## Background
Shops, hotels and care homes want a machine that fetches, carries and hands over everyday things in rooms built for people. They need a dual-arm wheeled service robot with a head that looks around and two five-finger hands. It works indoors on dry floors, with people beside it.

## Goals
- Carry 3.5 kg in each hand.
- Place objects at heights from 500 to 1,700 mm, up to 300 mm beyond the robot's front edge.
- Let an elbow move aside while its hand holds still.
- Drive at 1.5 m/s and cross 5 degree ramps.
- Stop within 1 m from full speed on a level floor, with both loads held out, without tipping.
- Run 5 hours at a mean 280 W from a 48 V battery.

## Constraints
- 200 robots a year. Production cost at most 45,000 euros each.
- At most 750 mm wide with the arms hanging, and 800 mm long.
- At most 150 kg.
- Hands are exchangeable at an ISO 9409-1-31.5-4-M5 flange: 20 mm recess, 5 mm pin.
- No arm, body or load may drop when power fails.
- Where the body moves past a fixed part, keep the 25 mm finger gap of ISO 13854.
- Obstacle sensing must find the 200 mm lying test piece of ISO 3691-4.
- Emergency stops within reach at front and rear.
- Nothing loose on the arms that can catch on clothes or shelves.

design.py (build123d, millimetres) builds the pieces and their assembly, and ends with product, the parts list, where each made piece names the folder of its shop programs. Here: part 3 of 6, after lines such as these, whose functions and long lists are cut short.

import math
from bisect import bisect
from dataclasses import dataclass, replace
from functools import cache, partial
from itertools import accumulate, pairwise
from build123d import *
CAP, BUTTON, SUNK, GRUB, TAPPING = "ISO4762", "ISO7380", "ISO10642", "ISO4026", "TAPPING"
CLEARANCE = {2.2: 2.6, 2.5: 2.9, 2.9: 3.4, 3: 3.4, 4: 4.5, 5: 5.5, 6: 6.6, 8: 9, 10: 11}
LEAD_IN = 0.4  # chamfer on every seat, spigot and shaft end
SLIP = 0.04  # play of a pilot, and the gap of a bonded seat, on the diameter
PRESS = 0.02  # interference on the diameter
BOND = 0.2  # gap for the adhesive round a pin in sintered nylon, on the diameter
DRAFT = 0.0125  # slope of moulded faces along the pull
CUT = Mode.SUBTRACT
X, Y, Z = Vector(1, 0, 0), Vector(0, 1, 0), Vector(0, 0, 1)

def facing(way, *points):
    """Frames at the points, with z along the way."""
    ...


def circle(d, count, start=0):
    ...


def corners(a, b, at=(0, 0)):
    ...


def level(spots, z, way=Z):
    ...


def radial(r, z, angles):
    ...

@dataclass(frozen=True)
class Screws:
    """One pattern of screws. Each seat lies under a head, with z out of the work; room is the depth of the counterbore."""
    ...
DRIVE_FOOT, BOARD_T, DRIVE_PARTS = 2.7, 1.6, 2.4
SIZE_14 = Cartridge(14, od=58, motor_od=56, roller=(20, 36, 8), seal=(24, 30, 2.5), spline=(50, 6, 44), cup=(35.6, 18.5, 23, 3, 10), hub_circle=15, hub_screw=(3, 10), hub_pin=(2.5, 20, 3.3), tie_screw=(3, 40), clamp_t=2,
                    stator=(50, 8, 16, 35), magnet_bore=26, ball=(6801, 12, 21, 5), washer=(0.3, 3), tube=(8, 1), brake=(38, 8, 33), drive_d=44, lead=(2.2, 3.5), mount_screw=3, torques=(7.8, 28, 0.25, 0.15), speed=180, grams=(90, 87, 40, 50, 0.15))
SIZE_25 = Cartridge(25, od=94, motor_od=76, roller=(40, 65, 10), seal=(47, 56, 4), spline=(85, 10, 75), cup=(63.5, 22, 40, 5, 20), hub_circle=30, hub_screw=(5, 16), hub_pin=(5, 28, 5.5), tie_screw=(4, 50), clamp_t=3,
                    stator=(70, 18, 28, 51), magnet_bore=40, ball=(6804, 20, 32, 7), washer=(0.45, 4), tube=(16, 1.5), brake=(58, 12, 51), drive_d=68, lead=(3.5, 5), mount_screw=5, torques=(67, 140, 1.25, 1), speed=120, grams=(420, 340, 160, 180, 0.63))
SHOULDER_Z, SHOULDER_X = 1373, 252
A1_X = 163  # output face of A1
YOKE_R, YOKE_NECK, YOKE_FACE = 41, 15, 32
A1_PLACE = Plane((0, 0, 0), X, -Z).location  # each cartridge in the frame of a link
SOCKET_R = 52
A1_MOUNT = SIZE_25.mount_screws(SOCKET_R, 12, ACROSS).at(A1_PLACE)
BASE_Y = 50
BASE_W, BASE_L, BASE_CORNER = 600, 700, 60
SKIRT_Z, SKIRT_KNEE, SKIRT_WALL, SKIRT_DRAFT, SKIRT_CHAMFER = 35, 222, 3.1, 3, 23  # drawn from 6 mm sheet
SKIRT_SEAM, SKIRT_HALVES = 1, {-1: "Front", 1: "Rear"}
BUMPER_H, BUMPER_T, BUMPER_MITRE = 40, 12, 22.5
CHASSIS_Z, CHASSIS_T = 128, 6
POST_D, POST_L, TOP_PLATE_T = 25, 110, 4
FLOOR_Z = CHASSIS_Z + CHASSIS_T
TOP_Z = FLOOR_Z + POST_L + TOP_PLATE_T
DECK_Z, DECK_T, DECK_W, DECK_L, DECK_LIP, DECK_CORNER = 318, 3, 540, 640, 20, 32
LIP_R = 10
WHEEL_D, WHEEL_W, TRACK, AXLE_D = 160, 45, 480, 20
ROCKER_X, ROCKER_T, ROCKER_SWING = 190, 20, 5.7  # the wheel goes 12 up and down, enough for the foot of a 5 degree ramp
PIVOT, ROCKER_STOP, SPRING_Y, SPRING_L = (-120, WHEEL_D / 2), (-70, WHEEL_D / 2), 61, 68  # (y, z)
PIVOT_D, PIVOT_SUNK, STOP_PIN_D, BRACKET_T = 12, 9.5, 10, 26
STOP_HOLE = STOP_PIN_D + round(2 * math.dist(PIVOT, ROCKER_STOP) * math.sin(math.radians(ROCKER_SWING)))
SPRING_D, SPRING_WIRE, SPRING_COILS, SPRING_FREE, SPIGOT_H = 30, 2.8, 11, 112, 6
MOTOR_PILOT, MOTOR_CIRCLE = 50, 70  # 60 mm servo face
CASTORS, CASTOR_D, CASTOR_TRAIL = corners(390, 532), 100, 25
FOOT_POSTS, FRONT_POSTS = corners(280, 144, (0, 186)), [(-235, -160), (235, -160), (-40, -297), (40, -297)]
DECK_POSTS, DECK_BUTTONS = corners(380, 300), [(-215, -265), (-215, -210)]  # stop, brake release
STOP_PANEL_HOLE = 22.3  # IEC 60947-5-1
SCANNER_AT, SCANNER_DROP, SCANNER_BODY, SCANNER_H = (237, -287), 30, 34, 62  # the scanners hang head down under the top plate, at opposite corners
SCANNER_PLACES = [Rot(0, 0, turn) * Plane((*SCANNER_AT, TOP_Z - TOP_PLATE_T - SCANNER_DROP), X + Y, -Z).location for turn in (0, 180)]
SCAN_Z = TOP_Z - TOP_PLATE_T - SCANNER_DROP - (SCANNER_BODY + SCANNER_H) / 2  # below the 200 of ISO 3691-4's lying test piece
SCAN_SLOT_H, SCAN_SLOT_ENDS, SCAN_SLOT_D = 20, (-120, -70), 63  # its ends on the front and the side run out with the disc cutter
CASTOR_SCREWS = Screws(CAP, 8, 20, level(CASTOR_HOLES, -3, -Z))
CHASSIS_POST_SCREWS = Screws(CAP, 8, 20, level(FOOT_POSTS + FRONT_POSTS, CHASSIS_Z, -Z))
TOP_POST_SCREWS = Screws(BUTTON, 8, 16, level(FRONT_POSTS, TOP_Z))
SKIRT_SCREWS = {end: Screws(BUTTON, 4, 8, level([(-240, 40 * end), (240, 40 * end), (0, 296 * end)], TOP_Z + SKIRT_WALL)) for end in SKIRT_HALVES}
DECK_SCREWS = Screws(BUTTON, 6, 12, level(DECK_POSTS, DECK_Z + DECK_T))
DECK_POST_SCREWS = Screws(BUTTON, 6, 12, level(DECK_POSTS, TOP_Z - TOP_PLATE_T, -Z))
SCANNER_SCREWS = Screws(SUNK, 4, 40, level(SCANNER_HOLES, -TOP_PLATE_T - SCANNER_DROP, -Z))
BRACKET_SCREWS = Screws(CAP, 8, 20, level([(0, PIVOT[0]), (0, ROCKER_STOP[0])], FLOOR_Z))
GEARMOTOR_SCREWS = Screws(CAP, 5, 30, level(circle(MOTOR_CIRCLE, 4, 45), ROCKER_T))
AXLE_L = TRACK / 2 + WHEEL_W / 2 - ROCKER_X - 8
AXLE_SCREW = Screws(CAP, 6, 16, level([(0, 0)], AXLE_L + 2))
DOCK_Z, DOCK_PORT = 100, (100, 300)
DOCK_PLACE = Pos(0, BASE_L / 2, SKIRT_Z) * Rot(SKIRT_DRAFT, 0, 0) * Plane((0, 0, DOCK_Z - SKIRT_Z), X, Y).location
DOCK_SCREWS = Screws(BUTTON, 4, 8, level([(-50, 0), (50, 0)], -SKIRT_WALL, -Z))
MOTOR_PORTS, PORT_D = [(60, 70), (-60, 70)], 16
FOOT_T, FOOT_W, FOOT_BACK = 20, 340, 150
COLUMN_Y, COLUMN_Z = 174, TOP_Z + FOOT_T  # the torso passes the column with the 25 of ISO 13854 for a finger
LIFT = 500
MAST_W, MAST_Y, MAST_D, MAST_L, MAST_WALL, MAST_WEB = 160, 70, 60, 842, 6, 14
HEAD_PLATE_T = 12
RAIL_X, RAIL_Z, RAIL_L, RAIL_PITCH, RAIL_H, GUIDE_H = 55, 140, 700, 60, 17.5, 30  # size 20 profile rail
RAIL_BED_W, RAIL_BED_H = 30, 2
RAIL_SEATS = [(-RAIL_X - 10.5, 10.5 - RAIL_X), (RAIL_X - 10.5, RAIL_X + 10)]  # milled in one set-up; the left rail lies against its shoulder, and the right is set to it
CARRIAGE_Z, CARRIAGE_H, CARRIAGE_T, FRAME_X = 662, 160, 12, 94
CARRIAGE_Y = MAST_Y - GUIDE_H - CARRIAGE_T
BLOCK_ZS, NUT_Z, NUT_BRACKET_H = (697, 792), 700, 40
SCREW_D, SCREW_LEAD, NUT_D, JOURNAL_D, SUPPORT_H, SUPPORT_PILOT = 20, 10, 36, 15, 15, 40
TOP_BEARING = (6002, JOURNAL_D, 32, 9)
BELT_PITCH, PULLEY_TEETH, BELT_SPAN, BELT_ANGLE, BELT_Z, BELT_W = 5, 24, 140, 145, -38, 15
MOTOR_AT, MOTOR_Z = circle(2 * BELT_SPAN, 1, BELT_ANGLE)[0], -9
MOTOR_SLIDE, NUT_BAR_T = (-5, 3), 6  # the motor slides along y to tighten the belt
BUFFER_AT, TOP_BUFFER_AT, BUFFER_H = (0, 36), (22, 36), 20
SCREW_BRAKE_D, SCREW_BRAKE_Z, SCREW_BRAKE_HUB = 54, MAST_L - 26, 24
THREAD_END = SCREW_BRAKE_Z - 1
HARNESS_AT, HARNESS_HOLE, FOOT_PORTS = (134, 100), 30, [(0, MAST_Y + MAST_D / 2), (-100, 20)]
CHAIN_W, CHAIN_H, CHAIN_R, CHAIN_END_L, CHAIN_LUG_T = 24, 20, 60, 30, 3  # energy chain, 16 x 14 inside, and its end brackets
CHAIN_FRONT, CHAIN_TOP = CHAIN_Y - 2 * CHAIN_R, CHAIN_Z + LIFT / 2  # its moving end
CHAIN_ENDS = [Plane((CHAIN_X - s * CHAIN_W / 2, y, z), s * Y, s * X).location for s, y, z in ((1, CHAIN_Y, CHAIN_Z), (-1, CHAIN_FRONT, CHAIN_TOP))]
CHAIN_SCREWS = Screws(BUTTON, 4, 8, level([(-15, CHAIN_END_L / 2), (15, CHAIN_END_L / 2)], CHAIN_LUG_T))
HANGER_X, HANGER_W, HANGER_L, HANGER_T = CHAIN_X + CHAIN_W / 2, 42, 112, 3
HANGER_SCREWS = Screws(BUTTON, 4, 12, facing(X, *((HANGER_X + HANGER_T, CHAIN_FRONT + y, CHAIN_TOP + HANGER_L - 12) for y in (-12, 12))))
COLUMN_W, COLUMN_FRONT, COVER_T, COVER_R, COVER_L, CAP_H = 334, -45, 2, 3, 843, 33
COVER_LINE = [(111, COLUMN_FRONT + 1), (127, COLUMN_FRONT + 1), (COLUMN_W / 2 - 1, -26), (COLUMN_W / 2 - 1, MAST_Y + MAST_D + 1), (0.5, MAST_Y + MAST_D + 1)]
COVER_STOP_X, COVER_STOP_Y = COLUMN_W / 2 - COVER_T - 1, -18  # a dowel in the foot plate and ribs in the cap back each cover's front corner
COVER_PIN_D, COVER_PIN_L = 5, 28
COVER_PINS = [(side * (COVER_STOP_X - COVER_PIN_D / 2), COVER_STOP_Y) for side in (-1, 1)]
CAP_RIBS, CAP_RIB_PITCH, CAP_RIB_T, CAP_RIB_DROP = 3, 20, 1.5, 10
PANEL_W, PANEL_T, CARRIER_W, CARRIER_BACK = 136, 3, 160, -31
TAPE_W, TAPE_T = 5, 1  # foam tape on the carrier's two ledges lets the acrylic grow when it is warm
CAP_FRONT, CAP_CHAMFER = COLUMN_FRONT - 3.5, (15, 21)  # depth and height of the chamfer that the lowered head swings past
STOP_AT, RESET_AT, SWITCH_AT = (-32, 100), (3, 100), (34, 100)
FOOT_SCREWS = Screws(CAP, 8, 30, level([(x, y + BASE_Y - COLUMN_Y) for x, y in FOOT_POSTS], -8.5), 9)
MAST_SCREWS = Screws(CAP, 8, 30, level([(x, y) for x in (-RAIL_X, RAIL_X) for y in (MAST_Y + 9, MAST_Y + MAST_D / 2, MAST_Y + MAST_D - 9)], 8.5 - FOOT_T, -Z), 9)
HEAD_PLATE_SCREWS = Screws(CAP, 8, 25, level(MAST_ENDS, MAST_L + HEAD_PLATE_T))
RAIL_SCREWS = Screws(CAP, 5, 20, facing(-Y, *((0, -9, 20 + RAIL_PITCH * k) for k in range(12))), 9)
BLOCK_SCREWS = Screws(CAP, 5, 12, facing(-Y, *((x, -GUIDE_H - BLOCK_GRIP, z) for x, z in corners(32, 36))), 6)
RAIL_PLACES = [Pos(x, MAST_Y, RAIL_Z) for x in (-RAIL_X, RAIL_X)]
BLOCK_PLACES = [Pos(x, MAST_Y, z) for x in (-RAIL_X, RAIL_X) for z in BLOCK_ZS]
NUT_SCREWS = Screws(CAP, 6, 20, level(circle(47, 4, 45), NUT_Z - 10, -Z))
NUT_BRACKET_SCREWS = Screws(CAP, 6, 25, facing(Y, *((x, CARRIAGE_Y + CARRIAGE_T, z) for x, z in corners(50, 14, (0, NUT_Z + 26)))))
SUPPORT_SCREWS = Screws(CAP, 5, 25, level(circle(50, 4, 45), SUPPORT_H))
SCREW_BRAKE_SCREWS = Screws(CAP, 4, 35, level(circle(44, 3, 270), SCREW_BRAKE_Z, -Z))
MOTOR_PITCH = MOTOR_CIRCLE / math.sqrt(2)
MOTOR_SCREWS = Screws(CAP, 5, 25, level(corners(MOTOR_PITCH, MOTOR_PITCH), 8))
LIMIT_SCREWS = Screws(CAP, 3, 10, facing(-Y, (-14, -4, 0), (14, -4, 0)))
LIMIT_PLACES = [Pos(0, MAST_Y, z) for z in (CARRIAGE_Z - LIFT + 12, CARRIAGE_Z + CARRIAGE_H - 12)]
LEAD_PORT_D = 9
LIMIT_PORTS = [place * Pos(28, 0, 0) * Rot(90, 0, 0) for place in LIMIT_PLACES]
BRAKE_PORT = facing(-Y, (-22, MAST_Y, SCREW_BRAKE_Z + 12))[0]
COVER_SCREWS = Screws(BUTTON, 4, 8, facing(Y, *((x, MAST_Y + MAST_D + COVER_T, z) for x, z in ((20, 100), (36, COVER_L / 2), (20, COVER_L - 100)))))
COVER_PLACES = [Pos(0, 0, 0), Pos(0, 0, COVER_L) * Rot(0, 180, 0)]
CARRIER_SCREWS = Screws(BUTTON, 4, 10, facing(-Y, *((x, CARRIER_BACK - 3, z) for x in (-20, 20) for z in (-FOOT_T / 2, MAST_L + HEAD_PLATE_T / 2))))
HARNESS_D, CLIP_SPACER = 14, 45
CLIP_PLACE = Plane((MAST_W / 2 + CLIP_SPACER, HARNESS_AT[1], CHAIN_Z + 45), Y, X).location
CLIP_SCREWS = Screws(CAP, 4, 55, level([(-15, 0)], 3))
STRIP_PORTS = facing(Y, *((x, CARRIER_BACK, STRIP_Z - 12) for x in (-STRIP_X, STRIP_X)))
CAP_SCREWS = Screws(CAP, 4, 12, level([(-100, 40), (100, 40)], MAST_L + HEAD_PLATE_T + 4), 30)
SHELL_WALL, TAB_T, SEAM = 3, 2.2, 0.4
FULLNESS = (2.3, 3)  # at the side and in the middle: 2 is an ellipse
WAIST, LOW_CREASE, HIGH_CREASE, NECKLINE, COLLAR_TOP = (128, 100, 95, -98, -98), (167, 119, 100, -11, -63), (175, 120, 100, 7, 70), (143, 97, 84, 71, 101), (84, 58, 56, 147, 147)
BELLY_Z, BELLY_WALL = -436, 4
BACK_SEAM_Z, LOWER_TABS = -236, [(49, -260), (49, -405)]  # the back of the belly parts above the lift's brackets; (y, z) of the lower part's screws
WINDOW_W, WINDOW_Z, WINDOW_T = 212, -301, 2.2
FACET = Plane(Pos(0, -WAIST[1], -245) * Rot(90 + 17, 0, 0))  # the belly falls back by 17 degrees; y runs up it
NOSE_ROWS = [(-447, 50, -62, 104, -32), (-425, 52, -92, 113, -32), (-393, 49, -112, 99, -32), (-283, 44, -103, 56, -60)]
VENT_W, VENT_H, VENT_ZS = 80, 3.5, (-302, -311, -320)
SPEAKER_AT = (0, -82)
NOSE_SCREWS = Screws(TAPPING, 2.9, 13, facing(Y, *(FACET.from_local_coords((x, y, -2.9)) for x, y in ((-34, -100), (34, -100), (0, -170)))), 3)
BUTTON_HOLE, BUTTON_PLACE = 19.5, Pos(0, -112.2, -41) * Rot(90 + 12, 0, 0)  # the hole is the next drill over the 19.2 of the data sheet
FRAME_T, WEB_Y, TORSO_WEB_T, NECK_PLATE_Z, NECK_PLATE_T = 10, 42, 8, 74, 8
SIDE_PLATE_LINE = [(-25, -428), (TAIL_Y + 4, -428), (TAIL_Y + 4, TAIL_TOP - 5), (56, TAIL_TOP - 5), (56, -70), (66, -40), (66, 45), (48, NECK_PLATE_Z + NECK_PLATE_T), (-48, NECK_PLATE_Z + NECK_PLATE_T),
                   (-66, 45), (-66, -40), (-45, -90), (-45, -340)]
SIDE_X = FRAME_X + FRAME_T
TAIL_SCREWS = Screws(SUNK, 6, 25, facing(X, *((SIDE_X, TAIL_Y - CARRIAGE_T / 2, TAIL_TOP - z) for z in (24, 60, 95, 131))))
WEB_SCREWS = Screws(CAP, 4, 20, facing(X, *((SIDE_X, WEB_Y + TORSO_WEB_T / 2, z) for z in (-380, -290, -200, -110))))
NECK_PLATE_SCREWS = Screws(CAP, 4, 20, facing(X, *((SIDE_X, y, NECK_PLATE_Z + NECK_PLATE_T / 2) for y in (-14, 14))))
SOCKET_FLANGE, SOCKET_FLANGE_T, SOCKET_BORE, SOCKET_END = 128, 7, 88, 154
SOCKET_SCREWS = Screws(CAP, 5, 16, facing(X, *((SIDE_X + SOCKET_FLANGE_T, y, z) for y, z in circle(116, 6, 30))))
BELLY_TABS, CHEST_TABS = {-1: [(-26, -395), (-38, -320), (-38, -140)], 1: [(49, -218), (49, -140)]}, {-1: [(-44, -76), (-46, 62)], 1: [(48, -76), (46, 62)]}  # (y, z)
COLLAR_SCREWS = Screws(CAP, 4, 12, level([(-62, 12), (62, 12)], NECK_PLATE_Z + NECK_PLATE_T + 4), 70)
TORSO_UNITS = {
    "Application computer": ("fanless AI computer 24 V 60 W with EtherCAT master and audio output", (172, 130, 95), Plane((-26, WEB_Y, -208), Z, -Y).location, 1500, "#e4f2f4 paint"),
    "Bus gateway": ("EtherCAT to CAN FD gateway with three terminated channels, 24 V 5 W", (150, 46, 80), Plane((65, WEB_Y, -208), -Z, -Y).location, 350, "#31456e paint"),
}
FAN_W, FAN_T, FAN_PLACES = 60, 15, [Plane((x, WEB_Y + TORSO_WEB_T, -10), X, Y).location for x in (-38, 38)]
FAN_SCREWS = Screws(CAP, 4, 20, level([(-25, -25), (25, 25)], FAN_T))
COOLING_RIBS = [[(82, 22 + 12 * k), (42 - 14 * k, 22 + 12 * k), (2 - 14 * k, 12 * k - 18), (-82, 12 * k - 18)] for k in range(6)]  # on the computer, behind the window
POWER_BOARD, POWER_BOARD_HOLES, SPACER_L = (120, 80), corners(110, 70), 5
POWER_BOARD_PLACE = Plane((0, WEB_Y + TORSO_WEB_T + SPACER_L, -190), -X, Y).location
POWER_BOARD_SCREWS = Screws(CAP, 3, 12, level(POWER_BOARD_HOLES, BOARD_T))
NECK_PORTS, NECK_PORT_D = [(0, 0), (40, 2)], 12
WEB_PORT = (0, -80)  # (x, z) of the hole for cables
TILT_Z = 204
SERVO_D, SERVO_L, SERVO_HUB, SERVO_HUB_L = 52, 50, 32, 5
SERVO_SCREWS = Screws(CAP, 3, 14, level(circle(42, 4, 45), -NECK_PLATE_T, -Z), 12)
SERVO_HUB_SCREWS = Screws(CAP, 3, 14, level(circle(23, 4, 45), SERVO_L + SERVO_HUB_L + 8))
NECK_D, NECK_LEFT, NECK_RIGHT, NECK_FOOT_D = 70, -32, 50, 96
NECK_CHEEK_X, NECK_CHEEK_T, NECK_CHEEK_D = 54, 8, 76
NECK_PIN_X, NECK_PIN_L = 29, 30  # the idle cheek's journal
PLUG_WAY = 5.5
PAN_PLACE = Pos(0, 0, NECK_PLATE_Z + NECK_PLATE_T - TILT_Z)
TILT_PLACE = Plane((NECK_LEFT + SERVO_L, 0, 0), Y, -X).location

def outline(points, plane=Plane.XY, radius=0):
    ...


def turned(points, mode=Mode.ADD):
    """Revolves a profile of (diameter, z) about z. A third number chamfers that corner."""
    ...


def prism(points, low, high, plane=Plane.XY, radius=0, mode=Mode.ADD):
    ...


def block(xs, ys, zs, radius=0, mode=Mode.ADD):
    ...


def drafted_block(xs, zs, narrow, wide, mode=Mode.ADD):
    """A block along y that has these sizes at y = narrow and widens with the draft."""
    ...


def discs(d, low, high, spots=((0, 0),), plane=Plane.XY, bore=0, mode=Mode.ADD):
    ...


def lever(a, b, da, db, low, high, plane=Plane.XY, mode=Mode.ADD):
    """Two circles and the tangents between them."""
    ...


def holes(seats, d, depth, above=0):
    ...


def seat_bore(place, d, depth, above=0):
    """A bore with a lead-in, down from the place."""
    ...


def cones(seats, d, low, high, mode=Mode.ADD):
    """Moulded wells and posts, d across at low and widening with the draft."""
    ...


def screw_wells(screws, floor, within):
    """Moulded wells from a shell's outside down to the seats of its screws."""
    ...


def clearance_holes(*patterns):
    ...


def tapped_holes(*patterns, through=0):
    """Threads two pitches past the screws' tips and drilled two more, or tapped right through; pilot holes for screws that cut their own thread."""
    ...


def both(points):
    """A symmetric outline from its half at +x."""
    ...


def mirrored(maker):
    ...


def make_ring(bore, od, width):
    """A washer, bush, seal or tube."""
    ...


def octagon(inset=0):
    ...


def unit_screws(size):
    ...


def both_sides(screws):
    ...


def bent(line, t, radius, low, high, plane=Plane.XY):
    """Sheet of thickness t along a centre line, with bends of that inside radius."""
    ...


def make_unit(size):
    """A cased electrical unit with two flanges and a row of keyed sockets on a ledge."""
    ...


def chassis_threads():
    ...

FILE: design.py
def make_chassis():
    with BuildPart() as plate:
        prism(octagon(12), CHASSIS_Z, FLOOR_Z, radius=10)
        for side in (-1, 1):
            block((side * (TRACK / 2 - 26), side * BASE_W), (-80, 80), (CHASSIS_Z, FLOOR_Z), 6, CUT)
            clearance_holes(BRACKET_SCREWS.at(Pos(side * (ROCKER_X - 0.3 - BRACKET_T / 2), 0, 0)))
        block((-100, 100), (-245, -105), (CHASSIS_Z, FLOOR_Z), 15, CUT)  # under the battery
        discs(PORT_D, CHASSIS_Z, FLOOR_Z, [*MOTOR_PORTS, DOCK_PORT], mode=CUT)
        clearance_holes(CHASSIS_POST_SCREWS, CASTOR_SCREWS.at(*level(CASTORS, CHASSIS_Z)))
        tapped_holes(*chassis_threads(), through=3)
    return plate.part


def top_plate_ports():
    return DECK_BUTTONS + [(x, y + COLUMN_Y - BASE_Y) for x, y in FOOT_PORTS]


def make_top_plate():
    screw, low = Vector(0, COLUMN_Y - BASE_Y), TOP_Z - TOP_PLATE_T
    motor = screw + MOTOR_AT
    with BuildPart() as plate:
        prism(octagon(36), low, TOP_Z, radius=10)
        lever(screw, motor, 56, 56, low, TOP_Z, mode=CUT)  # for the pulleys
        discs(HARNESS_HOLE, low, TOP_Z, [screw + HARNESS_AT], mode=CUT)
        discs(PORT_D, low, TOP_Z, top_plate_ports(), mode=CUT)
        block((-158, 158), (-281, -10), (low, TOP_Z), 8, CUT)  # the battery lifts out here
        block((motor.X - 34, motor.X + 34), (motor.Y - 40, motor.Y + 38), (low, TOP_Z), 4, CUT)
        clearance_holes(TOP_POST_SCREWS, DECK_POST_SCREWS, FOOT_SCREWS.at(Pos(0, screw.Y, COLUMN_Z)), SCANNER_SCREWS.at(*SCANNER_PLACES))
        tapped_holes(*SKIRT_SCREWS.values(), through=2)
    return plate.part


def post_screws(length, thread, depth):
    return Screws(CAP, thread, depth, facing(-Z, (0, 0, 0)) + facing(Z, (0, 0, length)))


def tapped_post(d, length, thread, depth):
    with BuildPart() as post:
        turned([(0, 0), (d, 0, 0.3), (d, length, 0.3), (0, length)])
        tapped_holes(post_screws(length, thread, depth))
    return post.part


def make_chassis_post():
    return tapped_post(POST_D, POST_L, 8, 15)


def make_deck_post():
    return tapped_post(16, DECK_Z - TOP_Z, 6, 10)


def make_buffer_post():
    return tapped_post(16, CARRIAGE_Z - LIFT - BUFFER_H, 6, 12)


def skirt_body(wall, past=0):
    slope = math.tan(math.radians(SKIRT_DRAFT))
    knee = (SKIRT_KNEE - SKIRT_Z) * slope
    with BuildPart() as body:
        loft([outline(octagon(wall + inset), Plane.XY.offset(z), 15 - wall) for z, inset in
              ((SKIRT_Z - past, -past * slope), (SKIRT_KNEE - 0.4 * wall, knee), (TOP_Z + SKIRT_WALL - wall, knee + SKIRT_CHAMFER - 0.5 * wall))], ruled=True)
        fillet([e for e in body.edges() if e.bounding_box().size.Z < 0.1 and e.center().Z > SKIRT_Z + 1], 10 - wall)
    return body.part


def skirt_opening():
    return both([(FOOT_W / 2 + 2, -10), (FOOT_W / 2 + 2, COLUMN_Y - BASE_Y + FOOT_BACK + 2)])


@cache
def whole_skirt():
    with BuildPart() as skirt:
        add(skirt_body(0))
        add(skirt_body(SKIRT_WALL), mode=CUT)
        discs(20, TOP_Z - 1, TOP_Z + 5, DECK_POSTS + FRONT_POSTS + DECK_BUTTONS, mode=CUT)
        for screws in SKIRT_SCREWS.values():
            holes(screws.seats, 5.5, 5)
        holes(DOCK_SCREWS.at(DOCK_PLACE).seats, 4.5, 5, 1)
        holes([DOCK_PLACE], 12, 5, 1)
    return skirt.part


def scan_slot_line(end):
    """The middle of the disc that cuts a scanner's slot round its corner."""
    (x0, y0), (x1, y1) = octagon(15 - SCAN_SLOT_D / 2)[:2]
    return [(-end * x, -end * y) for x, y in ((SCAN_SLOT_ENDS[0], y0), (x0, y0), (x1, y1), (x1, SCAN_SLOT_ENDS[1]))]


def make_skirt(end):
    with BuildPart() as half:
        add(whole_skirt())
        block((-BASE_W, BASE_W), (end * SKIRT_SEAM / 2, -end * BASE_L), (0, DECK_Z), mode=CUT)
        for a, b in pairwise(scan_slot_line(end)):
            lever(a, b, SCAN_SLOT_D, SCAN_SLOT_D, SCAN_Z - SCAN_SLOT_H / 2, SCAN_Z + SCAN_SLOT_H / 2, mode=CUT)
        if end > 0:
            prism(skirt_opening(), TOP_Z - 1, TOP_Z + 5, radius=6, mode=CUT)
    return half.part


def make_bumper(length, first_mitre):
    """One mitred length of the rubber band."""
    a, b = (BUMPER_T * math.tan(math.radians(mitre)) for mitre in (first_mitre, BUMPER_MITRE))
    with BuildPart() as strip:
        prism([(length / 2 + b, -BUMPER_T), (length / 2, 0), (-length / 2, 0), (-length / 2 - a, -BUMPER_T)], -BUMPER_H / 2, BUMPER_H / 2)
    return strip.part


def deck_line():
    return both([(DECK_W / 2, DECK_Z + DECK_LIP), (DECK_W / 2, DECK_Z + DECK_T / 2)])


def deck_plan():
    x, y = DECK_W / 2 - 8, DECK_L / 2 - DECK_CORNER
    return both([(x - DECK_CORNER, -DECK_L / 2), (x, -y), (DECK_W, -y), (DECK_W, y), (x, y), (x - DECK_CORNER, DECK_L / 2)])


def deck_opening():
    y = COLUMN_Y - BASE_Y
    return both([(COLUMN_W / 2 + 2, y + COLUMN_FRONT - 2), (COLUMN_W / 2 + 2, DECK_L)])


def make_deck():
    with BuildPart() as deck:
        bent(deck_line(), DECK_T, DECK_T, -DECK_L, DECK_L, Plane.XZ)
        prism(deck_plan(), DECK_Z - 1, DECK_Z + 30, mode=Mode.INTERSECT)
        fillet(deck.edges().filter_by(Axis.X).group_by(Axis.Z)[-1], LIP_R)
        prism(deck_opening(), DECK_Z - 1, DECK_Z + 5, radius=3, mode=CUT)
        clearance_holes(DECK_SCREWS)
        for spot, d in zip(DECK_BUTTONS, (STOP_PANEL_HOLE, BUTTON_HOLE)):
            discs(d, DECK_Z, DECK_Z + DECK_T, [spot], mode=CUT)
    return deck.part


def spigot_screws():
    """Of the spigots that keep a rocker's spring in its place: above, below."""
    x = ROCKER_X + ROCKER_T / 2
    return Screws(BUTTON, 6, 12, facing(-Z, (x, SPRING_Y, CHASSIS_Z - SPIGOT_H))), Screws(BUTTON, 6, 16, facing(Z, (x, SPRING_Y, CHASSIS_Z - SPRING_L + SPIGOT_H)))


def make_spring_spigot():
    d = SPRING_D - 2 * SPRING_WIRE - 0.6
    with BuildPart() as spigot:
        turned([(CLEARANCE[6], 0), (d, 0), (d, SPIGOT_H, 1.5), (CLEARANCE[6], SPIGOT_H)])
    return spigot.part


def make_rocker():
    half, axle, seat = ROCKER_T / 2, WHEEL_D / 2, CHASSIS_Z - SPRING_L
    with BuildPart() as rocker:
        prism([(-136, axle - 16), (-38, axle - 35), (SPRING_Y + 22, axle - 35), (SPRING_Y + 22, seat), (37, seat), (37, axle + 32), (-38, axle + 32), (-136, axle + 16)], -half, half, Plane.YZ, 7)
        discs(MOTOR_PILOT, -half, half, [(0, axle)], Plane.YZ, mode=CUT)
        discs(PIVOT_D + 4, -half, half, [PIVOT], Plane.YZ, mode=CUT)
        discs(STOP_HOLE, -half, half, [ROCKER_STOP], Plane.YZ, mode=CUT)
        clearance_holes(GEARMOTOR_SCREWS.at(*facing(X, (-half, 0, axle))))
        tapped_holes(spigot_screws()[1].at(Pos(-ROCKER_X - half, 0, 0)), through=6)
    return rocker.part


def make_rocker_spring():
    return make_ring(SPRING_D - 2 * SPRING_WIRE, SPRING_D, SPRING_L)


def make_rocker_bracket(s):
    half = BRACKET_T / 2
    with BuildPart() as bracket:
        block((-half, half), (PIVOT[0] - 15, ROCKER_STOP[0] + 15), (PIVOT[1] - 15, CHASSIS_Z))
        discs(10, -half, half, [PIVOT], Plane.YZ, mode=CUT)  # M10
        holes(facing(s * X, (s * half, *PIVOT)), PIVOT_D, PIVOT_SUNK)  # the screw's shoulder takes the bending
        discs(STOP_PIN_D - PRESS, -half, half, [ROCKER_STOP], Plane.YZ, mode=CUT)
        tapped_holes(BRACKET_SCREWS)
    return bracket.part


def make_pivot_screw():
    head = PIVOT_SUNK + ROCKER_T + 0.5
    with BuildPart() as screw:  # ISO 7379
        turned([(0, -16), (10, -16, 1), (10, 0), (PIVOT_D - SLIP, 0), (PIVOT_D - SLIP, head), (18, head), (18, head + 9, 0.8), (0, head + 9)])
        prism(circle(6.9, 6), head + 4, head + 9, mode=CUT)
    return screw.part


def make_wheel_gearmotor():
    with BuildPart() as motor:
        block((-32, 32), (-32, 32), (-62, 0), 5)
        block((-30, 30), (-30, 30), (-160, -62), 8)
        discs(54, -182, -160)
        discs(MOTOR_PILOT - SLIP, 0, 6)
        discs(30.1, -30, 6, mode=CUT)
        tapped_holes(GEARMOTOR_SCREWS)
    return motor.part


def make_wheel_axle():
    shoulder = TRACK / 2 - WHEEL_W / 2 - ROCKER_X
    with BuildPart() as axle:
        turned([(0, -29.9), (30, -29.9), (30, shoulder), (AXLE_D, shoulder), (AXLE_D, AXLE_L - 0.5, 0.5), (0, AXLE_L - 0.5)])
        block((5, AXLE_D / 2 + 2.5), (-3, 3), (shoulder + 3, AXLE_L - 3))  # key
        tapped_holes(AXLE_SCREW)
    return axle.part


def make_wheel_centre():
    with BuildPart() as centre:
        turned([(AXLE_D, 0), (45, 0), (45, 15), (120, 15), (120, 0), (134, 0), (134, WHEEL_W), (120, WHEEL_W), (120, 25), (45, 25), (45, WHEEL_W - 8), (AXLE_D, WHEEL_W - 8)])
        block((5, AXLE_D / 2 + 2.8), (-3, 3), (0, WHEEL_W), mode=CUT)
    return centre.part


def make_tyre():
    with BuildPart() as tyre:
        turned([(134, 0), (WHEEL_D, 0, 3), (WHEEL_D, WHEEL_W, 3), (134, WHEEL_W)])
    return tyre.part


def make_castor_plate():
    with BuildPart() as plate:
        block((-42.5, 42.5), (-50, 50), (-3, 0), 8)
        turned([(0, -3), (64, -3), (64, -8), (12, -8), (12, -14.2), (24, -14.2), (24, -17), (0, -17)])
        clearance_holes(CASTOR_SCREWS)
    return plate.part


def make_castor_fork():
    axle = (CASTOR_TRAIL, CASTOR_D / 2 - CHASSIS_Z)
    with BuildPart() as fork:
        discs(64, -14.1, -8, bore=12.1)
        for low in (-24.5, 22):
            prism([(-20, -10), (28, -10), (axle[0] + 12, axle[1] - 10), (axle[0] - 10, axle[1] - 10)], low, low + 2.5, Plane.YZ, 2)
        discs(10, -28, 28, [axle], Plane.YZ)
    return fork.part


def make_castor_wheel():
    with BuildPart() as wheel:
        turned([(10.1, -21.9), (26, -21.9), (26, -16), (CASTOR_D, -16, 4), (CASTOR_D, 16, 4), (26, 16), (26, 21.9), (10.1, 21.9)])
    return wheel.part


def make_laser_scanner():
    with BuildPart() as scanner:
        turned([(0, 0), (60, 0), (60, SCANNER_BODY, 2), (50, SCANNER_BODY), (54, SCANNER_H, 2), (0, SCANNER_H)])
        tapped_holes(SCANNER_SCREWS)
    return scanner.part


def make_charging_contacts():
    with BuildPart() as pads:
        block((-60, 60), (-18, 18), (0, 9), 5)
        for x in (-24, 24):
            block((x - 17, x + 17), (-11, 11), (9, 11), 2)
        tapped_holes(DOCK_SCREWS)
    return pads.part


# ------------------------------------------------------------------ column

BUFFER_POST_SCREW = Screws(CAP, 6, 25, level([BUFFER_AT], 6.5 - FOOT_T, -Z), 7)


def motor_slots():
    """The ends and the width of the slots for the lift motor's pilot and screws."""
    spots = [(MOTOR_AT, MOTOR_PILOT + 0.2), *((spot, CLEARANCE[MOTOR_SCREWS.d]) for spot in corners(MOTOR_PITCH, MOTOR_PITCH, MOTOR_AT))]
    return [(*((x, y + slide) for slide in MOTOR_SLIDE), width) for (x, y), width in spots]


def make_nut_bar():
    with BuildPart() as bar:
        block((-5.5, 5.5), (-31, 31), (0, NUT_BAR_T), 2)
        discs(MOTOR_SCREWS.d, 0, NUT_BAR_T, circle(MOTOR_PITCH, 2, 90), mode=CUT)  # tapped through
    return bar.part


def make_foot_plate():
    x, y = MOTOR_AT
    with BuildPart() as plate:
        block((-FOOT_W / 2, FOOT_W / 2), (CARRIER_BACK, FOOT_BACK), (-FOOT_T, 0), 8)
        block((x - 32, x + 32), (y - 32 + MOTOR_SLIDE[0], y + 32 + MOTOR_SLIDE[1]), (MOTOR_Z, 0), 7, CUT)
        for a, b, width in motor_slots():
            lever(a, b, width, width, -FOOT_T, 0, mode=CUT)
        seat_bore(Pos(0, 0, 0), SUPPORT_PILOT, FOOT_T)
        discs(HARNESS_HOLE, -FOOT_T, 0, [HARNESS_AT], mode=CUT)
        discs(16, -FOOT_T, 0, FOOT_PORTS, mode=CUT)
        discs(COVER_PIN_D - PRESS, -FOOT_T, 0, COVER_PINS, mode=CUT)
        clearance_holes(FOOT_SCREWS, MAST_SCREWS, BUFFER_POST_SCREW)
        tapped_holes(SUPPORT_SCREWS, CARRIER_SCREWS)
    return plate.part


def mast_voids():
    y0, y1, web = MAST_Y + MAST_WALL, MAST_Y + MAST_D - MAST_WALL, MAST_WEB / 2
    return [((x0, x1), (y0, y1)) for x0, x1 in ((MAST_WALL - MAST_W / 2, -RAIL_X - web), (web - RAIL_X, RAIL_X - web), (RAIL_X + web, MAST_W / 2 - MAST_WALL))]


def mast_threads():
    """Blind, and through a wall."""
    return (MAST_SCREWS, HEAD_PLATE_SCREWS, RAIL_SCREWS.at(*RAIL_PLACES)), (COVER_SCREWS.at(*COVER_PLACES), LIMIT_SCREWS.at(*LIMIT_PLACES), CLIP_SCREWS.at(CLIP_PLACE), CHAIN_SCREWS.at(CHAIN_ENDS[0]))


def mast_extrusion(stock=0):
    ends = -stock, MAST_L + stock
    with BuildPart() as mast:
        block((-MAST_W / 2, MAST_W / 2), (MAST_Y, MAST_Y + MAST_D), ends, 2)
        for x in (-RAIL_X, RAIL_X):
            block((x - RAIL_BED_W / 2, x + RAIL_BED_W / 2), (MAST_Y - RAIL_BED_H, MAST_Y), ends)
        for xs, ys in mast_voids():
            block(xs, ys, ends, 3, CUT)
    return mast.part


def make_mast():
    with BuildPart() as mast:
        add(mast_extrusion())
        for xs in RAIL_SEATS:
            block(xs, (MAST_Y - RAIL_BED_H, MAST_Y), (0, MAST_L), mode=CUT)
        tapped_holes(*mast_threads()[0])
        tapped_holes(*mast_threads()[1], through=2)
        holes([*LIMIT_PORTS, BRAKE_PORT], LEAD_PORT_D, MAST_WALL)
    return mast.part

def make_head_plate():
    with BuildPart() as plate:
        block((-118, 118), (CARRIER_BACK, MAST_Y + MAST_D - 2), (MAST_L, MAST_L + HEAD_PLATE_T), 8)
        seat_bore(*facing(-Z, (0, 0, MAST_L)), TOP_BEARING[2] - PRESS, TOP_BEARING[3] + 1)
        discs(TOP_BEARING[2] - 6, MAST_L, MAST_L + HEAD_PLATE_T, mode=CUT)
        block((-45, 45), (STOP_AT[1] - 23, STOP_AT[1] + 23), (MAST_L, MAST_L + HEAD_PLATE_T), 7, CUT)
        clearance_holes(HEAD_PLATE_SCREWS)
        tapped_holes(CARRIER_SCREWS)
        tapped_holes(CAP_SCREWS, SCREW_BRAKE_SCREWS, through=6)
        discs(6, MAST_L, MAST_L + HEAD_PLATE_T, [TOP_BUFFER_AT], mode=CUT)  # M6
    return plate.part


def rail_section(play=0):
    return both([(10 + play, 0), (10 + play, -6), (7.3 + play, -8.5), (7.3 + play, -11), (10 + play, -13.5), (10 + play, -RAIL_H - play)])


def make_lift_rail():
    with BuildPart() as rail:
        prism(rail_section(), 0, RAIL_L)
        clearance_holes(RAIL_SCREWS)
    return rail.part


def make_rail_block():
    with BuildPart() as slider:
        block((-22, 22), (-GUIDE_H, -4.6), (-25, 25))
        block((-21, 21), (1 - GUIDE_H, -4.6), (-38.7, 38.7))
        prism(rail_section(0.03), -40, 40, mode=CUT)
        tapped_holes(BLOCK_SCREWS)
    return slider.part


def make_ball_screw():
    with BuildPart() as screw:
        turned([(0, -56), (12, -56, 0.5), (12, BELT_Z + 10), (JOURNAL_D, BELT_Z + 10), (JOURNAL_D, SUPPORT_H), (SCREW_D, SUPPORT_H), (SCREW_D, THREAD_END), (JOURNAL_D, THREAD_END), (JOURNAL_D, MAST_L + 10, 0.5), (0, MAST_L + 10)])
        block((3, 7.5), (-2, 2), (-48, -30))  # key
        block((4, 9.5), (-2.5, 2.5), (SCREW_BRAKE_Z + 3, MAST_L - 5))  # key
    return screw.part


def make_screw_brake():
    with BuildPart() as brake:
        discs(SCREW_BRAKE_D, SCREW_BRAKE_Z, MAST_L, bore=SCREW_BRAKE_HUB + 1)
        discs(37, MAST_L - 7.2, MAST_L - 3.8, mode=CUT)  # between the plate and the armature
        clearance_holes(SCREW_BRAKE_SCREWS)
    return brake.part


def make_screw_brake_disc():
    with BuildPart() as disc:
        discs(SCREW_BRAKE_HUB, SCREW_BRAKE_Z, MAST_L - 1, bore=JOURNAL_D)
        discs(36, MAST_L - 7, MAST_L - 4, bore=JOURNAL_D)
        block((4, 9.8), (-2.5, 2.5), (SCREW_BRAKE_Z, MAST_L), mode=CUT)
    return disc.part


def make_ball_nut():
    with BuildPart() as nut:
        turned([(SCREW_D, NUT_Z - 10), (58, NUT_Z - 10), (58, NUT_Z), (NUT_D - SLIP, NUT_Z), (NUT_D - SLIP, NUT_Z + 41, 0.5), (SCREW_D, NUT_Z + 41)])
        block((-30, 30), (-22, 22), (NUT_Z - 11, NUT_Z + 42), mode=Mode.INTERSECT)
        clearance_holes(NUT_SCREWS)
    return nut.part


def make_support_housing():
    with BuildPart() as housing:
        block((-26, 26), (-26, 26), (0, SUPPORT_H), 6)
        discs(SUPPORT_PILOT - SLIP, -17, 0)
        discs(22.1, -17, SUPPORT_H, mode=CUT)
        discs(27.1, -10.05, 8.05, mode=CUT)
        clearance_holes(SUPPORT_SCREWS)
    return housing.part


def make_support_rings():  # the inner rings with their spacers and lock nut
    with BuildPart() as rings:
        turned([(JOURNAL_D, -25), (22, -25), (22, -10), (27, -10), (27, 8), (22, 8), (22, SUPPORT_H), (JOURNAL_D, SUPPORT_H)])
    return rings.part


def make_lift_motor():
    with BuildPart() as motor:
        block((-30, 30), (-30, 30), (0, 125), 5)
        discs(15, 8, 125, corners(56, 56), mode=CUT)
        discs(10, 8, 125, circle(MOTOR_CIRCLE, 4, 45), mode=CUT)
        discs(54, 125, 150)
        discs(MOTOR_PILOT - SLIP, -3, 0)
        discs(14.1, -3, 30, mode=CUT)
        discs(30.1, 20, 90, mode=CUT)
        clearance_holes(MOTOR_SCREWS)
    return motor.part


def make_lift_motor_rotor():
    with BuildPart() as rotor:
        turned([(0, -30), (14, -30, 0.5), (14, 20.05), (30, 20.05), (30, 89.95), (0, 89.95)])
        block((3, 9), (-2.5, 2.5), (-28, -14))  # key
    return rotor.part


def pulley_screw(bore):
    return Screws(GRUB, 5, 5, radial(bore / 2 + 5, -14, [90]), 40)


def make_pulley(bore, key):  # HTD 5M
    od = PULLEY_TEETH * BELT_PITCH / math.pi - 1.14
    with BuildPart() as pulley:
        turned([(bore, -18), (27, -18), (27, -10), (42, -10), (42, -8.5), (od, -8.5), (od, 8.5), (42, 8.5), (42, 10), (bore, 10)])
        discs(3.2, -8.5, 8.5, circle(od - 1, PULLEY_TEETH, BELT_ANGLE if bore < 14 else -BELT_ANGLE), mode=CUT)
        block((3, bore / 2 + key / 2 - 0.2), (-key / 2, key / 2), (-18, 10), mode=CUT)
        holes(pulley_screw(bore).seats, 5, 6, 4)
    return pulley.part


def make_lift_belt():
    d = PULLEY_TEETH * BELT_PITCH / math.pi - 1.14
    wrap = [(x, y) for x, y in circle(d - 1, PULLEY_TEETH) if x < -1]
    runs = [(x, y) for x in range(0, BELT_SPAN + 1, BELT_PITCH) for y in (0.5 - d / 2, d / 2 - 0.5)]
    with BuildPart() as belt:
        lever((0, 0), (BELT_SPAN, 0), d + 3.5, d + 3.5, -BELT_W / 2, BELT_W / 2)
        lever((0, 0), (BELT_SPAN, 0), d, d, -BELT_W / 2, BELT_W / 2, mode=CUT)
        discs(2.8, -BELT_W / 2, BELT_W / 2, wrap + runs + [(BELT_SPAN - x, y) for x, y in wrap])
    return belt.part


def make_carriage():
    with BuildPart() as plate:
        block((-FRAME_X, FRAME_X), (CARRIAGE_Y, CARRIAGE_Y + CARRIAGE_T), (CARRIAGE_Z, CARRIAGE_Z + CARRIAGE_H))
        clearance_holes(BLOCK_SCREWS.at(*BLOCK_PLACES), NUT_BRACKET_SCREWS)
        tapped_holes(both_sides(TAIL_SCREWS).at(Pos(0, -COLUMN_Y, SHOULDER_Z - COLUMN_Z)))
    return plate.part


def make_nut_bracket():
    with BuildPart() as bracket:
        block((-32, 32), (-24, CARRIAGE_Y), (NUT_Z, NUT_Z + NUT_BRACKET_H))
        seat_bore(*facing(-Z, (0, 0, NUT_Z)), NUT_D, NUT_BRACKET_H)
        tapped_holes(NUT_SCREWS, NUT_BRACKET_SCREWS)
    return bracket.part


def make_lift_buffer():
    with BuildPart() as buffer:
        turned([(0, -10), (6, -10, 0.6), (6, 0), (20, 0), (20, BUFFER_H, 1), (0, BUFFER_H)])
    return buffer.part


def make_limit_switch():
    with BuildPart() as sensor:
        block((-9, 9), (2 - GUIDE_H, 0), (-9, 9))
        block((-19, 19), (-4, 0), (-6, 6))
        clearance_holes(LIMIT_SCREWS)
    return sensor.part


def make_harness_clip():
    with BuildPart() as clip:
        block((-21, 0), (-5, 5), (0, 3))
        discs(HARNESS_D + 3, -5, 5, [(0, HARNESS_D / 2 + 2)], Plane.XZ)
        discs(HARNESS_D, -5, 5, [(0, HARNESS_D / 2 + 2)], Plane.XZ, mode=CUT)
        clearance_holes(CLIP_SCREWS)
    return clip.part


def make_chain_end():
    with BuildPart() as bracket:
        block((-CHAIN_H / 2, CHAIN_H / 2), (0, CHAIN_END_L), (0, CHAIN_W))
        block((-CHAIN_H, CHAIN_H), (0, CHAIN_END_L), (0, CHAIN_LUG_T), 3)
        block((3 - CHAIN_H / 2, CHAIN_H / 2 - 3), (0, CHAIN_END_L), (4, CHAIN_W - 4), mode=CUT)
        clearance_holes(CHAIN_SCREWS)
    return bracket.part


def make_chain_hanger():
    with BuildPart() as hanger:
        with BuildSketch(Plane.YZ.offset(HANGER_X)):
            with Locations((CHAIN_FRONT, CHAIN_TOP + HANGER_L / 2)):
                RectangleRounded(HANGER_W, HANGER_L, 5)
        extrude(amount=HANGER_T)
        clearance_holes(HANGER_SCREWS)
        tapped_holes(CHAIN_SCREWS.at(CHAIN_ENDS[1]), through=1)
    return hanger.part


def make_column_cover():
    with BuildPart() as cover:
        bent(COVER_LINE, COVER_T, COVER_R, 0, COVER_L)
        clearance_holes(COVER_SCREWS)
    return cover.part


def carrier_section():
    w, ledge, floor = CARRIER_W / 2, COLUMN_FRONT + PANEL_T + TAPE_T, CARRIER_BACK - 3
    return both([(w, CARRIER_BACK), (w, COLUMN_FRONT), (w - 5, COLUMN_FRONT), (w - 5, floor), (PANEL_W / 2, floor), (PANEL_W / 2, ledge), (PANEL_W / 2 - TAPE_W, ledge), (PANEL_W / 2 - TAPE_W, floor)])


def make_panel_carrier():
    with BuildPart() as carrier:
        prism(carrier_section(), 2 - FOOT_T, MAST_L + HEAD_PLATE_T)
        clearance_holes(CARRIER_SCREWS)
        holes(STRIP_PORTS, LEAD_PORT_D, 4)
    return carrier.part


def make_light_panel():
    with BuildPart() as panel:
        block((-PANEL_W / 2, PANEL_W / 2), (0, COVER_L), (0, PANEL_T), 1)
    return panel.part


def make_panel_tape():
    with BuildPart() as tape:
        block((-TAPE_W / 2, TAPE_W / 2), (0, TAPE_T), (0, COVER_L))
    return tape.part


def make_led_strip():
    with BuildPart() as strip:
        block((-6, 6), (-2, 0), (0, 800))
    return strip.part


def column_cap_body(wall):
    back = MAST_Y + MAST_D + COVER_T
    rows = ((0.3, wall), (5, wall + 0.1), (CAP_H - wall, 32 + wall / 2))
    depth, height = CAP_CHAMFER
    edge, top = CAP_FRONT + depth + wall * math.hypot(depth, height) / height, COVER_L + CAP_H
    with BuildPart() as body:
        loft([outline(both([(128 - x / 2, CAP_FRONT + wall + DRAFT * z), (COLUMN_W / 2 - x, -27 + wall), (COLUMN_W / 2 - x, back - wall - DRAFT * z)]), Plane.XY.offset(COVER_L + z), 3) for z, x in rows], ruled=True)
        prism([(edge, top), (edge - 2 * depth, top), (edge - 2 * depth, top - 2 * height)], -COLUMN_W / 2, COLUMN_W / 2, Plane.YZ, mode=CUT)
    return body.part


def column_cap_ribs():
    """They reach from the sloping sides down into the covers, with a lead-in."""
    x, low, high = COVER_STOP_X, COVER_L - CAP_RIB_DROP, COVER_L + 18
    blade = both([(CAP_RIB_T / 2, low), (CAP_RIB_T / 2 + DRAFT * (high - low), high)])
    with BuildPart() as ribs:
        for k in range(CAP_RIBS):
            prism([(COVER_STOP_Y + k * CAP_RIB_PITCH + y, z) for y, z in blade], 0, COLUMN_W / 2, Plane.YZ)
        prism([(x - 9, low), (x - 3, low), (x, low + 5), (x + 0.2, COVER_L + 6), (x - 14, high)], -COLUMN_W / 2, COLUMN_W / 2, Plane.XZ, mode=Mode.INTERSECT)
        mirror(about=Plane.YZ)
    return ribs.part


def make_column_cap():
    with BuildPart() as cap:
        add(column_cap_body(0))
        add(column_cap_body(SHELL_WALL), mode=CUT)
        add(column_cap_ribs())
        screw_wells(CAP_SCREWS, 4, column_cap_body(SHELL_WALL / 2))
        holes(level([STOP_AT], COVER_L + CAP_H), STOP_PANEL_HOLE, 5)
        holes(level([RESET_AT, SWITCH_AT], COVER_L + CAP_H), BUTTON_HOLE, 5)
    return cap.part


# ------------------------------------------------------------------ torso


def ring(row, inset=0, rise=0):
    """A closed line round the torso, which climbs or falls toward the sides."""
    half, front, back, z_front, z_side = row
    points = []
    for x, y in circle(2, 24):
        n = FULLNESS[0] + (FULLNESS[1] - FULLNESS[0]) * abs(y)
        k = (abs(x) ** n + abs(y) ** n) ** (-1 / n)
        points.append((k * x * (half - inset), k * y * ((back if y > 0 else front) - inset), z_front + rise + (z_side - z_front) * abs(k * x) ** 2.5))
    return Wire([Edge.make_spline(points, periodic=True, parameters=list(range(25)))])


def faceted(rings, closed=False):
    """The solid between ruled facets from ring to ring: a wall if the last joins the first, else with flat ends."""
    faces = [Face.make_surface_from_curves(a.edge(), b.edge()) for a, b in zip(rings, rings[1:] + rings[:closed])]
    return Solid(Shell(faces + ([] if closed else [Face(rings[0]), Face(rings[-1])]))).fix()


def shell_screws(spots):
    return both_sides(Screws(CAP, 4, 10, facing(X, *((SIDE_X + TAB_T, y, z) for y, z in spots)), 80))


def shell_tabs(spots, within, gap=12 * DRAFT):
    """Ribs that reach from a shell to the side plates."""
    with BuildPart() as tabs:
        for y, z in spots:
            out = math.copysign(1, y)
            for s in (-1, 1):
                drafted_block((s * (SIDE_X + gap), s * (SIDE_X + TAB_T - 7 * DRAFT)), (z - 7, z + 7), y - 6 * out, 125 * out)
        add(within, mode=Mode.INTERSECT)
    return tabs.part


def drafted_rim(z, way):
    """Trims a level rim at z, which leans away from the parting toward way."""
    prism([(0, z), *both([(200, z + way * 200 * DRAFT), (200, z - way * 5)])], -200, 200, Plane.YZ, mode=CUT)


def back_vents(z, length, count):
    with BuildSketch(Plane((0, 120, z), X, -Y)) as slots:
        with GridLocations(0, 9, 1, count):
            SlotOverall(length, 4)
    extrude(slots.sketch, 50, mode=CUT)


def keep_half(side):
    block((-300, 300), (side * SEAM / 2, -side * 300), (-600, 300), mode=CUT)


def chest_half(side):
    rows = WAIST, LOW_CREASE, HIGH_CREASE, NECKLINE
    add(faceted([*map(ring, rows), ring(NECKLINE, 5), ring(NECKLINE, 5, -1), ring(HIGH_CREASE, SHELL_WALL, -1), ring(LOW_CREASE, SHELL_WALL, 1), ring(WAIST, 4.5)], closed=True))
    add(shell_tabs(CHEST_TABS[side], faceted([ring(row, 1.8) for row in (*rows, COLLAR_TOP)])))
    keep_half(side)
    drafted_rim(WAIST[3] + 0.1, 0.8)
    discs(2 * YOKE_R + 4, -200, 200, plane=Plane.YZ, mode=CUT)
    discs(SIZE_25.od + 1, 0.5 - A1_X, A1_X - 0.5, plane=Plane.YZ, mode=CUT)


def drilled(moulding, spots):
    with BuildPart() as shell:
        add(moulding)
        clearance_holes(shell_screws(spots))
    return shell.part


@cache
def chest_moulding():
    with BuildPart() as chest:
        chest_half(-1)
        discs(27, -3.6, 0.8, plane=Plane(BUTTON_PLACE))
    return chest.part


def make_chest():
    with BuildPart() as chest:
        add(drilled(chest_moulding(), CHEST_TABS[-1]))
        holes([BUTTON_PLACE], BUTTON_HOLE, 8, 2)
    return chest.part


@cache
def chest_back_moulding():
    with BuildPart() as back:
        chest_half(1)
        back_vents(-9, 124, 7)
    return back.part


def make_chest_back():
    return drilled(chest_back_moulding(), CHEST_TABS[1])


def make_collar():
    with BuildPart() as collar:
        add(faceted([ring(COLLAR_TOP), ring(NECKLINE, 3, 1.8), ring(NECKLINE, 3, 0.8), ring(NECKLINE, 8, 0.8), ring(COLLAR_TOP, 1.5, -SHELL_WALL)]))
        screw_wells(COLLAR_SCREWS, 4, faceted([ring(WAIST), ring(NECKLINE, 5), ring(COLLAR_TOP, 1, -1.5)]))
        discs(SERVO_D + 4, 130, 160, mode=CUT)
    return collar.part


@cache
def belly_body(inset, high=WAIST[3] - SEAM):
    low = BELLY_Z + inset
    with BuildPart() as body:
        add(faceted([ring(WAIST, inset, z - WAIST[3]) for z in (low - 1, high)]))
        drafted_rim(low, 1)
        prism(both([(300, -400), (300, 300)]), -inset, 200, FACET, mode=CUT)
    return body.part


def window_room(margin):
    with BuildPart() as room:
        block((-WINDOW_W / 2 - margin, WINDOW_W / 2 + margin), (-200, -20), (WINDOW_Z - margin, 0))
        add(belly_body(WINDOW_T, high=10), mode=CUT)
    return room.part


def belly_half(side, tabs, **more):
    add(belly_body(0))
    add(belly_body(BELLY_WALL, 0), mode=CUT)
    add(shell_tabs(tabs, belly_body(BELLY_WALL / 2), **more))
    keep_half(side)
    drafted_rim(WAIST[3] - SEAM - 0.1, -0.8)


@cache
def belly_moulding():
    with BuildPart() as belly:
        belly_half(-1, BELLY_TABS[-1])
        add(window_room(SEAM), mode=CUT)
        block((7 - WINDOW_W / 2, WINDOW_W / 2 - 7), (-200, -20), (WINDOW_Z + 7, WAIST[3] - 7), mode=CUT)
        clearance_holes(NOSE_SCREWS)
        cones(facing(-Y, (FACET.location * Pos(*SPEAKER_AT, 0)).position), 12, -10, 5, CUT)
    return belly.part


def make_belly():
    return drilled(belly_moulding(), BELLY_TABS[-1])


@cache
def belly_back_moulding():
    with BuildPart() as back:
        belly_half(1, BELLY_TABS[1])
        block((-200, 200), (-1, 200), (BELLY_Z - 9, BACK_SEAM_Z - 1), mode=CUT)
        drafted_rim(BACK_SEAM_Z, 1)
    return back.part


def make_belly_back():
    return drilled(belly_back_moulding(), BELLY_TABS[1])


@cache
def lower_belly_back_moulding():
    with BuildPart() as back:
        belly_half(1, LOWER_TABS, gap=-1)
        block((-200, 200), (-1, 200), (BACK_SEAM_Z + 1, 0), mode=CUT)
        drafted_rim(BACK_SEAM_Z - SEAM, -1)
        for xs in ((-SIDE_X, 1 - FRAME_X), (FRAME_X - 15, SIDE_X)):  # for the side plates and the harness
            drafted_block(xs, (BELLY_Z + BELLY_WALL + 2.5, BACK_SEAM_Z + 40), LOWER_TABS[0][0] - 8, 100, CUT)
        back_vents(-387.5, 114, 6)
    return back.part


def make_lower_belly_back():
    return drilled(lower_belly_back_moulding(), LOWER_TABS)


def make_belly_window():
    with BuildPart() as window:
        add(belly_body(0))
        add(window_room(0), mode=Mode.INTERSECT)
    return window.part


def nose_body(wall):
    """Its top and bottom lean with the draft; the room inside is open to the back."""
    def section_at(k, z, front, y0, back, y1):
        lean = (k == 0) - (k == len(NOSE_ROWS) - 1)
        x0, x1 = front - wall / 2, back - 1.6 * wall
        spots = both([(x0, y0 + 1.3 * wall), (x1, y1 + 0.1 * wall)])
        return Wire.make_polygon([(x, y, z + lean * (wall + DRAFT * (y1 - y))) for x, y in spots])

    return Solid.make_loft([section_at(k, *row) for k, row in enumerate(NOSE_ROWS)], ruled=True)


def make_belly_nose():
    with BuildPart() as nose:
        add(nose_body(0))
        add(nose_body(2.5), mode=CUT)
        with BuildPart():
            cones([seat * Rot(180, 0, 0) for seat in NOSE_SCREWS.seats], 6, 0, 80)
            add(nose_body(1), mode=Mode.INTERSECT)
        add(belly_body(0), mode=CUT)
        for z in VENT_ZS:
            lever((z, VENT_H / 2 - VENT_W / 2), (z, VENT_W / 2 - VENT_H / 2), VENT_H, VENT_H, -130, -95, Plane.ZX, CUT)
        cones(NOSE_SCREWS.seats, 1.9, -24, 0, CUT)
    return nose.part


def make_speaker():
    with BuildPart() as speaker:
        turned([(0, 0), (22, 0), (22, 4), (40, 7), (40, 9), (36, 9), (10, 6), (0, 7)])
    return speaker.part


def side_plate_threads():
    return [both_sides(SOCKET_SCREWS), both_sides(HANGER_SCREWS.at(Pos(0, COLUMN_Y, COLUMN_Z - SHOULDER_Z))), *map(shell_screws, [LOWER_TABS, *BELLY_TABS.values(), *CHEST_TABS.values()])]


@cache
def make_left_side_plate():
    with BuildPart() as plate:
        prism(SIDE_PLATE_LINE, FRAME_X, SIDE_X, Plane.YZ, 5)
        discs(SOCKET_BORE, FRAME_X, SIDE_X, plane=Plane.YZ, mode=CUT)
        lever((2, -180), (2, -320), 46, 46, FRAME_X, SIDE_X, Plane.YZ, CUT)
        clearance_holes(TAIL_SCREWS, WEB_SCREWS, NECK_PLATE_SCREWS)
        tapped_holes(*side_plate_threads(), through=4)
    return plate.part


def make_right_side_plate():
    return mirrored(make_left_side_plate)


def web_threads():
    return [FAN_SCREWS.at(*FAN_PLACES), POWER_BOARD_SCREWS.at(POWER_BOARD_PLACE), *(unit_screws(size).at(place) for _, size, place, _, _ in TORSO_UNITS.values())]


def make_torso_web():
    back = WEB_Y + TORSO_WEB_T
    with BuildPart() as web:
        block((-FRAME_X, FRAME_X), (WEB_Y, back), (-415, 30))
        discs(FAN_W - 4, WEB_Y, back, [(p.position.Z, p.position.X) for p in FAN_PLACES], Plane.ZX, mode=CUT)
        lever((WEB_PORT[1], -35), (WEB_PORT[1], 35), 36, 36, WEB_Y, back, Plane.ZX, CUT)
        prism([(-395, -65), (-395, 65), (-325, 65), (-325, -65)], WEB_Y, back, Plane.ZX, 12, CUT)
        tapped_holes(both_sides(WEB_SCREWS))
        tapped_holes(*web_threads(), through=5)
    return web.part


def make_neck_plate():
    top = NECK_PLATE_Z + NECK_PLATE_T
    with BuildPart() as plate:
        block((-FRAME_X, FRAME_X), (-32, 32), (NECK_PLATE_Z, top))
        discs(NECK_PORT_D, NECK_PLATE_Z, top, NECK_PORTS, mode=CUT)
        clearance_holes(SERVO_SCREWS.at(Pos(0, 0, top)))
        tapped_holes(both_sides(NECK_PLATE_SCREWS))
        tapped_holes(COLLAR_SCREWS, through=2)
    return plate.part


def socket_patterns():
    return A1_MOUNT.seen_from(A1_PLACE), SOCKET_SCREWS.seen_from(Pos(A1_X, 0, 0) * Rot(0, 90, 0) * A1_PLACE)


def make_shoulder_socket():
    """In the frame of A1."""
    start, flange, end, step = A1_X - SOCKET_END, A1_X - SIDE_X - SOCKET_FLANGE_T, A1_X - SIDE_X, SIZE_25.step_z
    with BuildPart() as socket:
        turned([(SIZE_25.od, start, LEAD_IN), (2 * SOCKET_R, start, 1), (2 * SOCKET_R, flange), (SOCKET_FLANGE, flange, 0.5), (SOCKET_FLANGE, end, 0.5), (SOCKET_BORE, end), (SOCKET_BORE, step), (SIZE_25.od, step)])
        clearance_holes(*socket_patterns())
    return socket.part


def make_computer(size):
    l, w, h = size
    with BuildPart() as computer:
        for line in COOLING_RIBS:
            bent(line, 3, 3, h - 1, h + 4)
        block((-l / 2, l / 2), (-w / 2, w / 2 - 2), (0, h + 4), mode=Mode.INTERSECT)
        add(make_unit(size))
    return computer.part


def make_fan():
    with BuildPart() as fan:
        block((-FAN_W / 2, FAN_W / 2), (-FAN_W / 2, FAN_W / 2), (0, FAN_T), 4)
        discs(FAN_W - 3, 0, FAN_T, bore=26, mode=CUT)
        with Locations(*(Rot(0, 0, a) * Pos(20.5, 0, FAN_T / 2) * Rot(40, 0, 0) for a in range(45, 360, 90))):
            Box(18, 14, 1)
        clearance_holes(FAN_SCREWS)
    return fan.part


def make_distribution_board():
    w, h = POWER_BOARD
    with BuildPart() as board:
        block((-w / 2, w / 2), (-h / 2, h / 2), (0, BOARD_T))
        discs(3.2, 0, BOARD_T, POWER_BOARD_HOLES, mode=CUT)
    return board.part


# ------------------------------------------------------------------ neck and head


def make_neck_servo_case():
    with BuildPart() as case:
        turned([(10, 0), (SERVO_D, 0, 0.5), (SERVO_D, SERVO_L, 0.5), (SERVO_HUB + 0.1, SERVO_L), (SERVO_HUB + 0.1, SERVO_L - 3), (40.1, SERVO_L - 3), (40.1, SERVO_L - 9), (10, SERVO_L - 9)])
        tapped_holes(SERVO_SCREWS)
    return case.part


def make_neck_servo_output():
    top = SERVO_L + SERVO_HUB_L
    with BuildPart() as hub:
        turned([(10, SERVO_L - 8.95), (40, SERVO_L - 8.95), (40, SERVO_L - 3.05), (SERVO_HUB, SERVO_L - 3.05), (SERVO_HUB, top, LEAD_IN), (10, top)])
        tapped_holes(SERVO_HUB_SCREWS)
    return hub.part


def make_neck():
    hub, foot = PAN_PLACE.position.Z + SERVO_L + SERVO_HUB_L, COLLAR_TOP[3] + 2 - TILT_Z
    with BuildPart() as drum:
        discs(NECK_D, NECK_LEFT, NECK_RIGHT, plane=Plane.YZ)
        fillet(drum.edges().filter_by(GeomType.CIRCLE), 3)
        turned([(0, hub), (44, hub), (44, foot), (NECK_FOOT_D, foot), (NECK_FOOT_D, foot + 9, 2), (56, foot + 11), (52, -20), (0, -20)])
        lever((8, 8), (8, 34), 20, 20, -NECK_D / 2 - 2, -20, Plane.ZX)  # a raised pad on the front
        discs(SIZE_14.ball[1] + 6, NECK_RIGHT, NECK_CHEEK_X - 0.5, plane=Plane.YZ)
        discs(SIZE_14.ball[1] + BOND, NECK_PIN_X, NECK_CHEEK_X, plane=Plane.YZ, mode=CUT)
        holes([TILT_PLACE], SERVO_D + 0.6, 0, SERVO_L + 1)
        clearance_holes(replace(SERVO_SCREWS, room=30).at(TILT_PLACE), replace(SERVO_HUB_SCREWS, room=110).at(PAN_PLACE))
        discs(13, hub, -20, mode=CUT)  # cables
        block((NECK_LEFT - 1, 6), (-7, 3), (-SERVO_D / 2 - PLUG_WAY, -20), mode=CUT)  # the tilt servo slides in and out with its angled plug on
        lever((-39, 0), (-33, 0), 10, 10, 0, 40, Plane.ZX, CUT)
    return drum.part
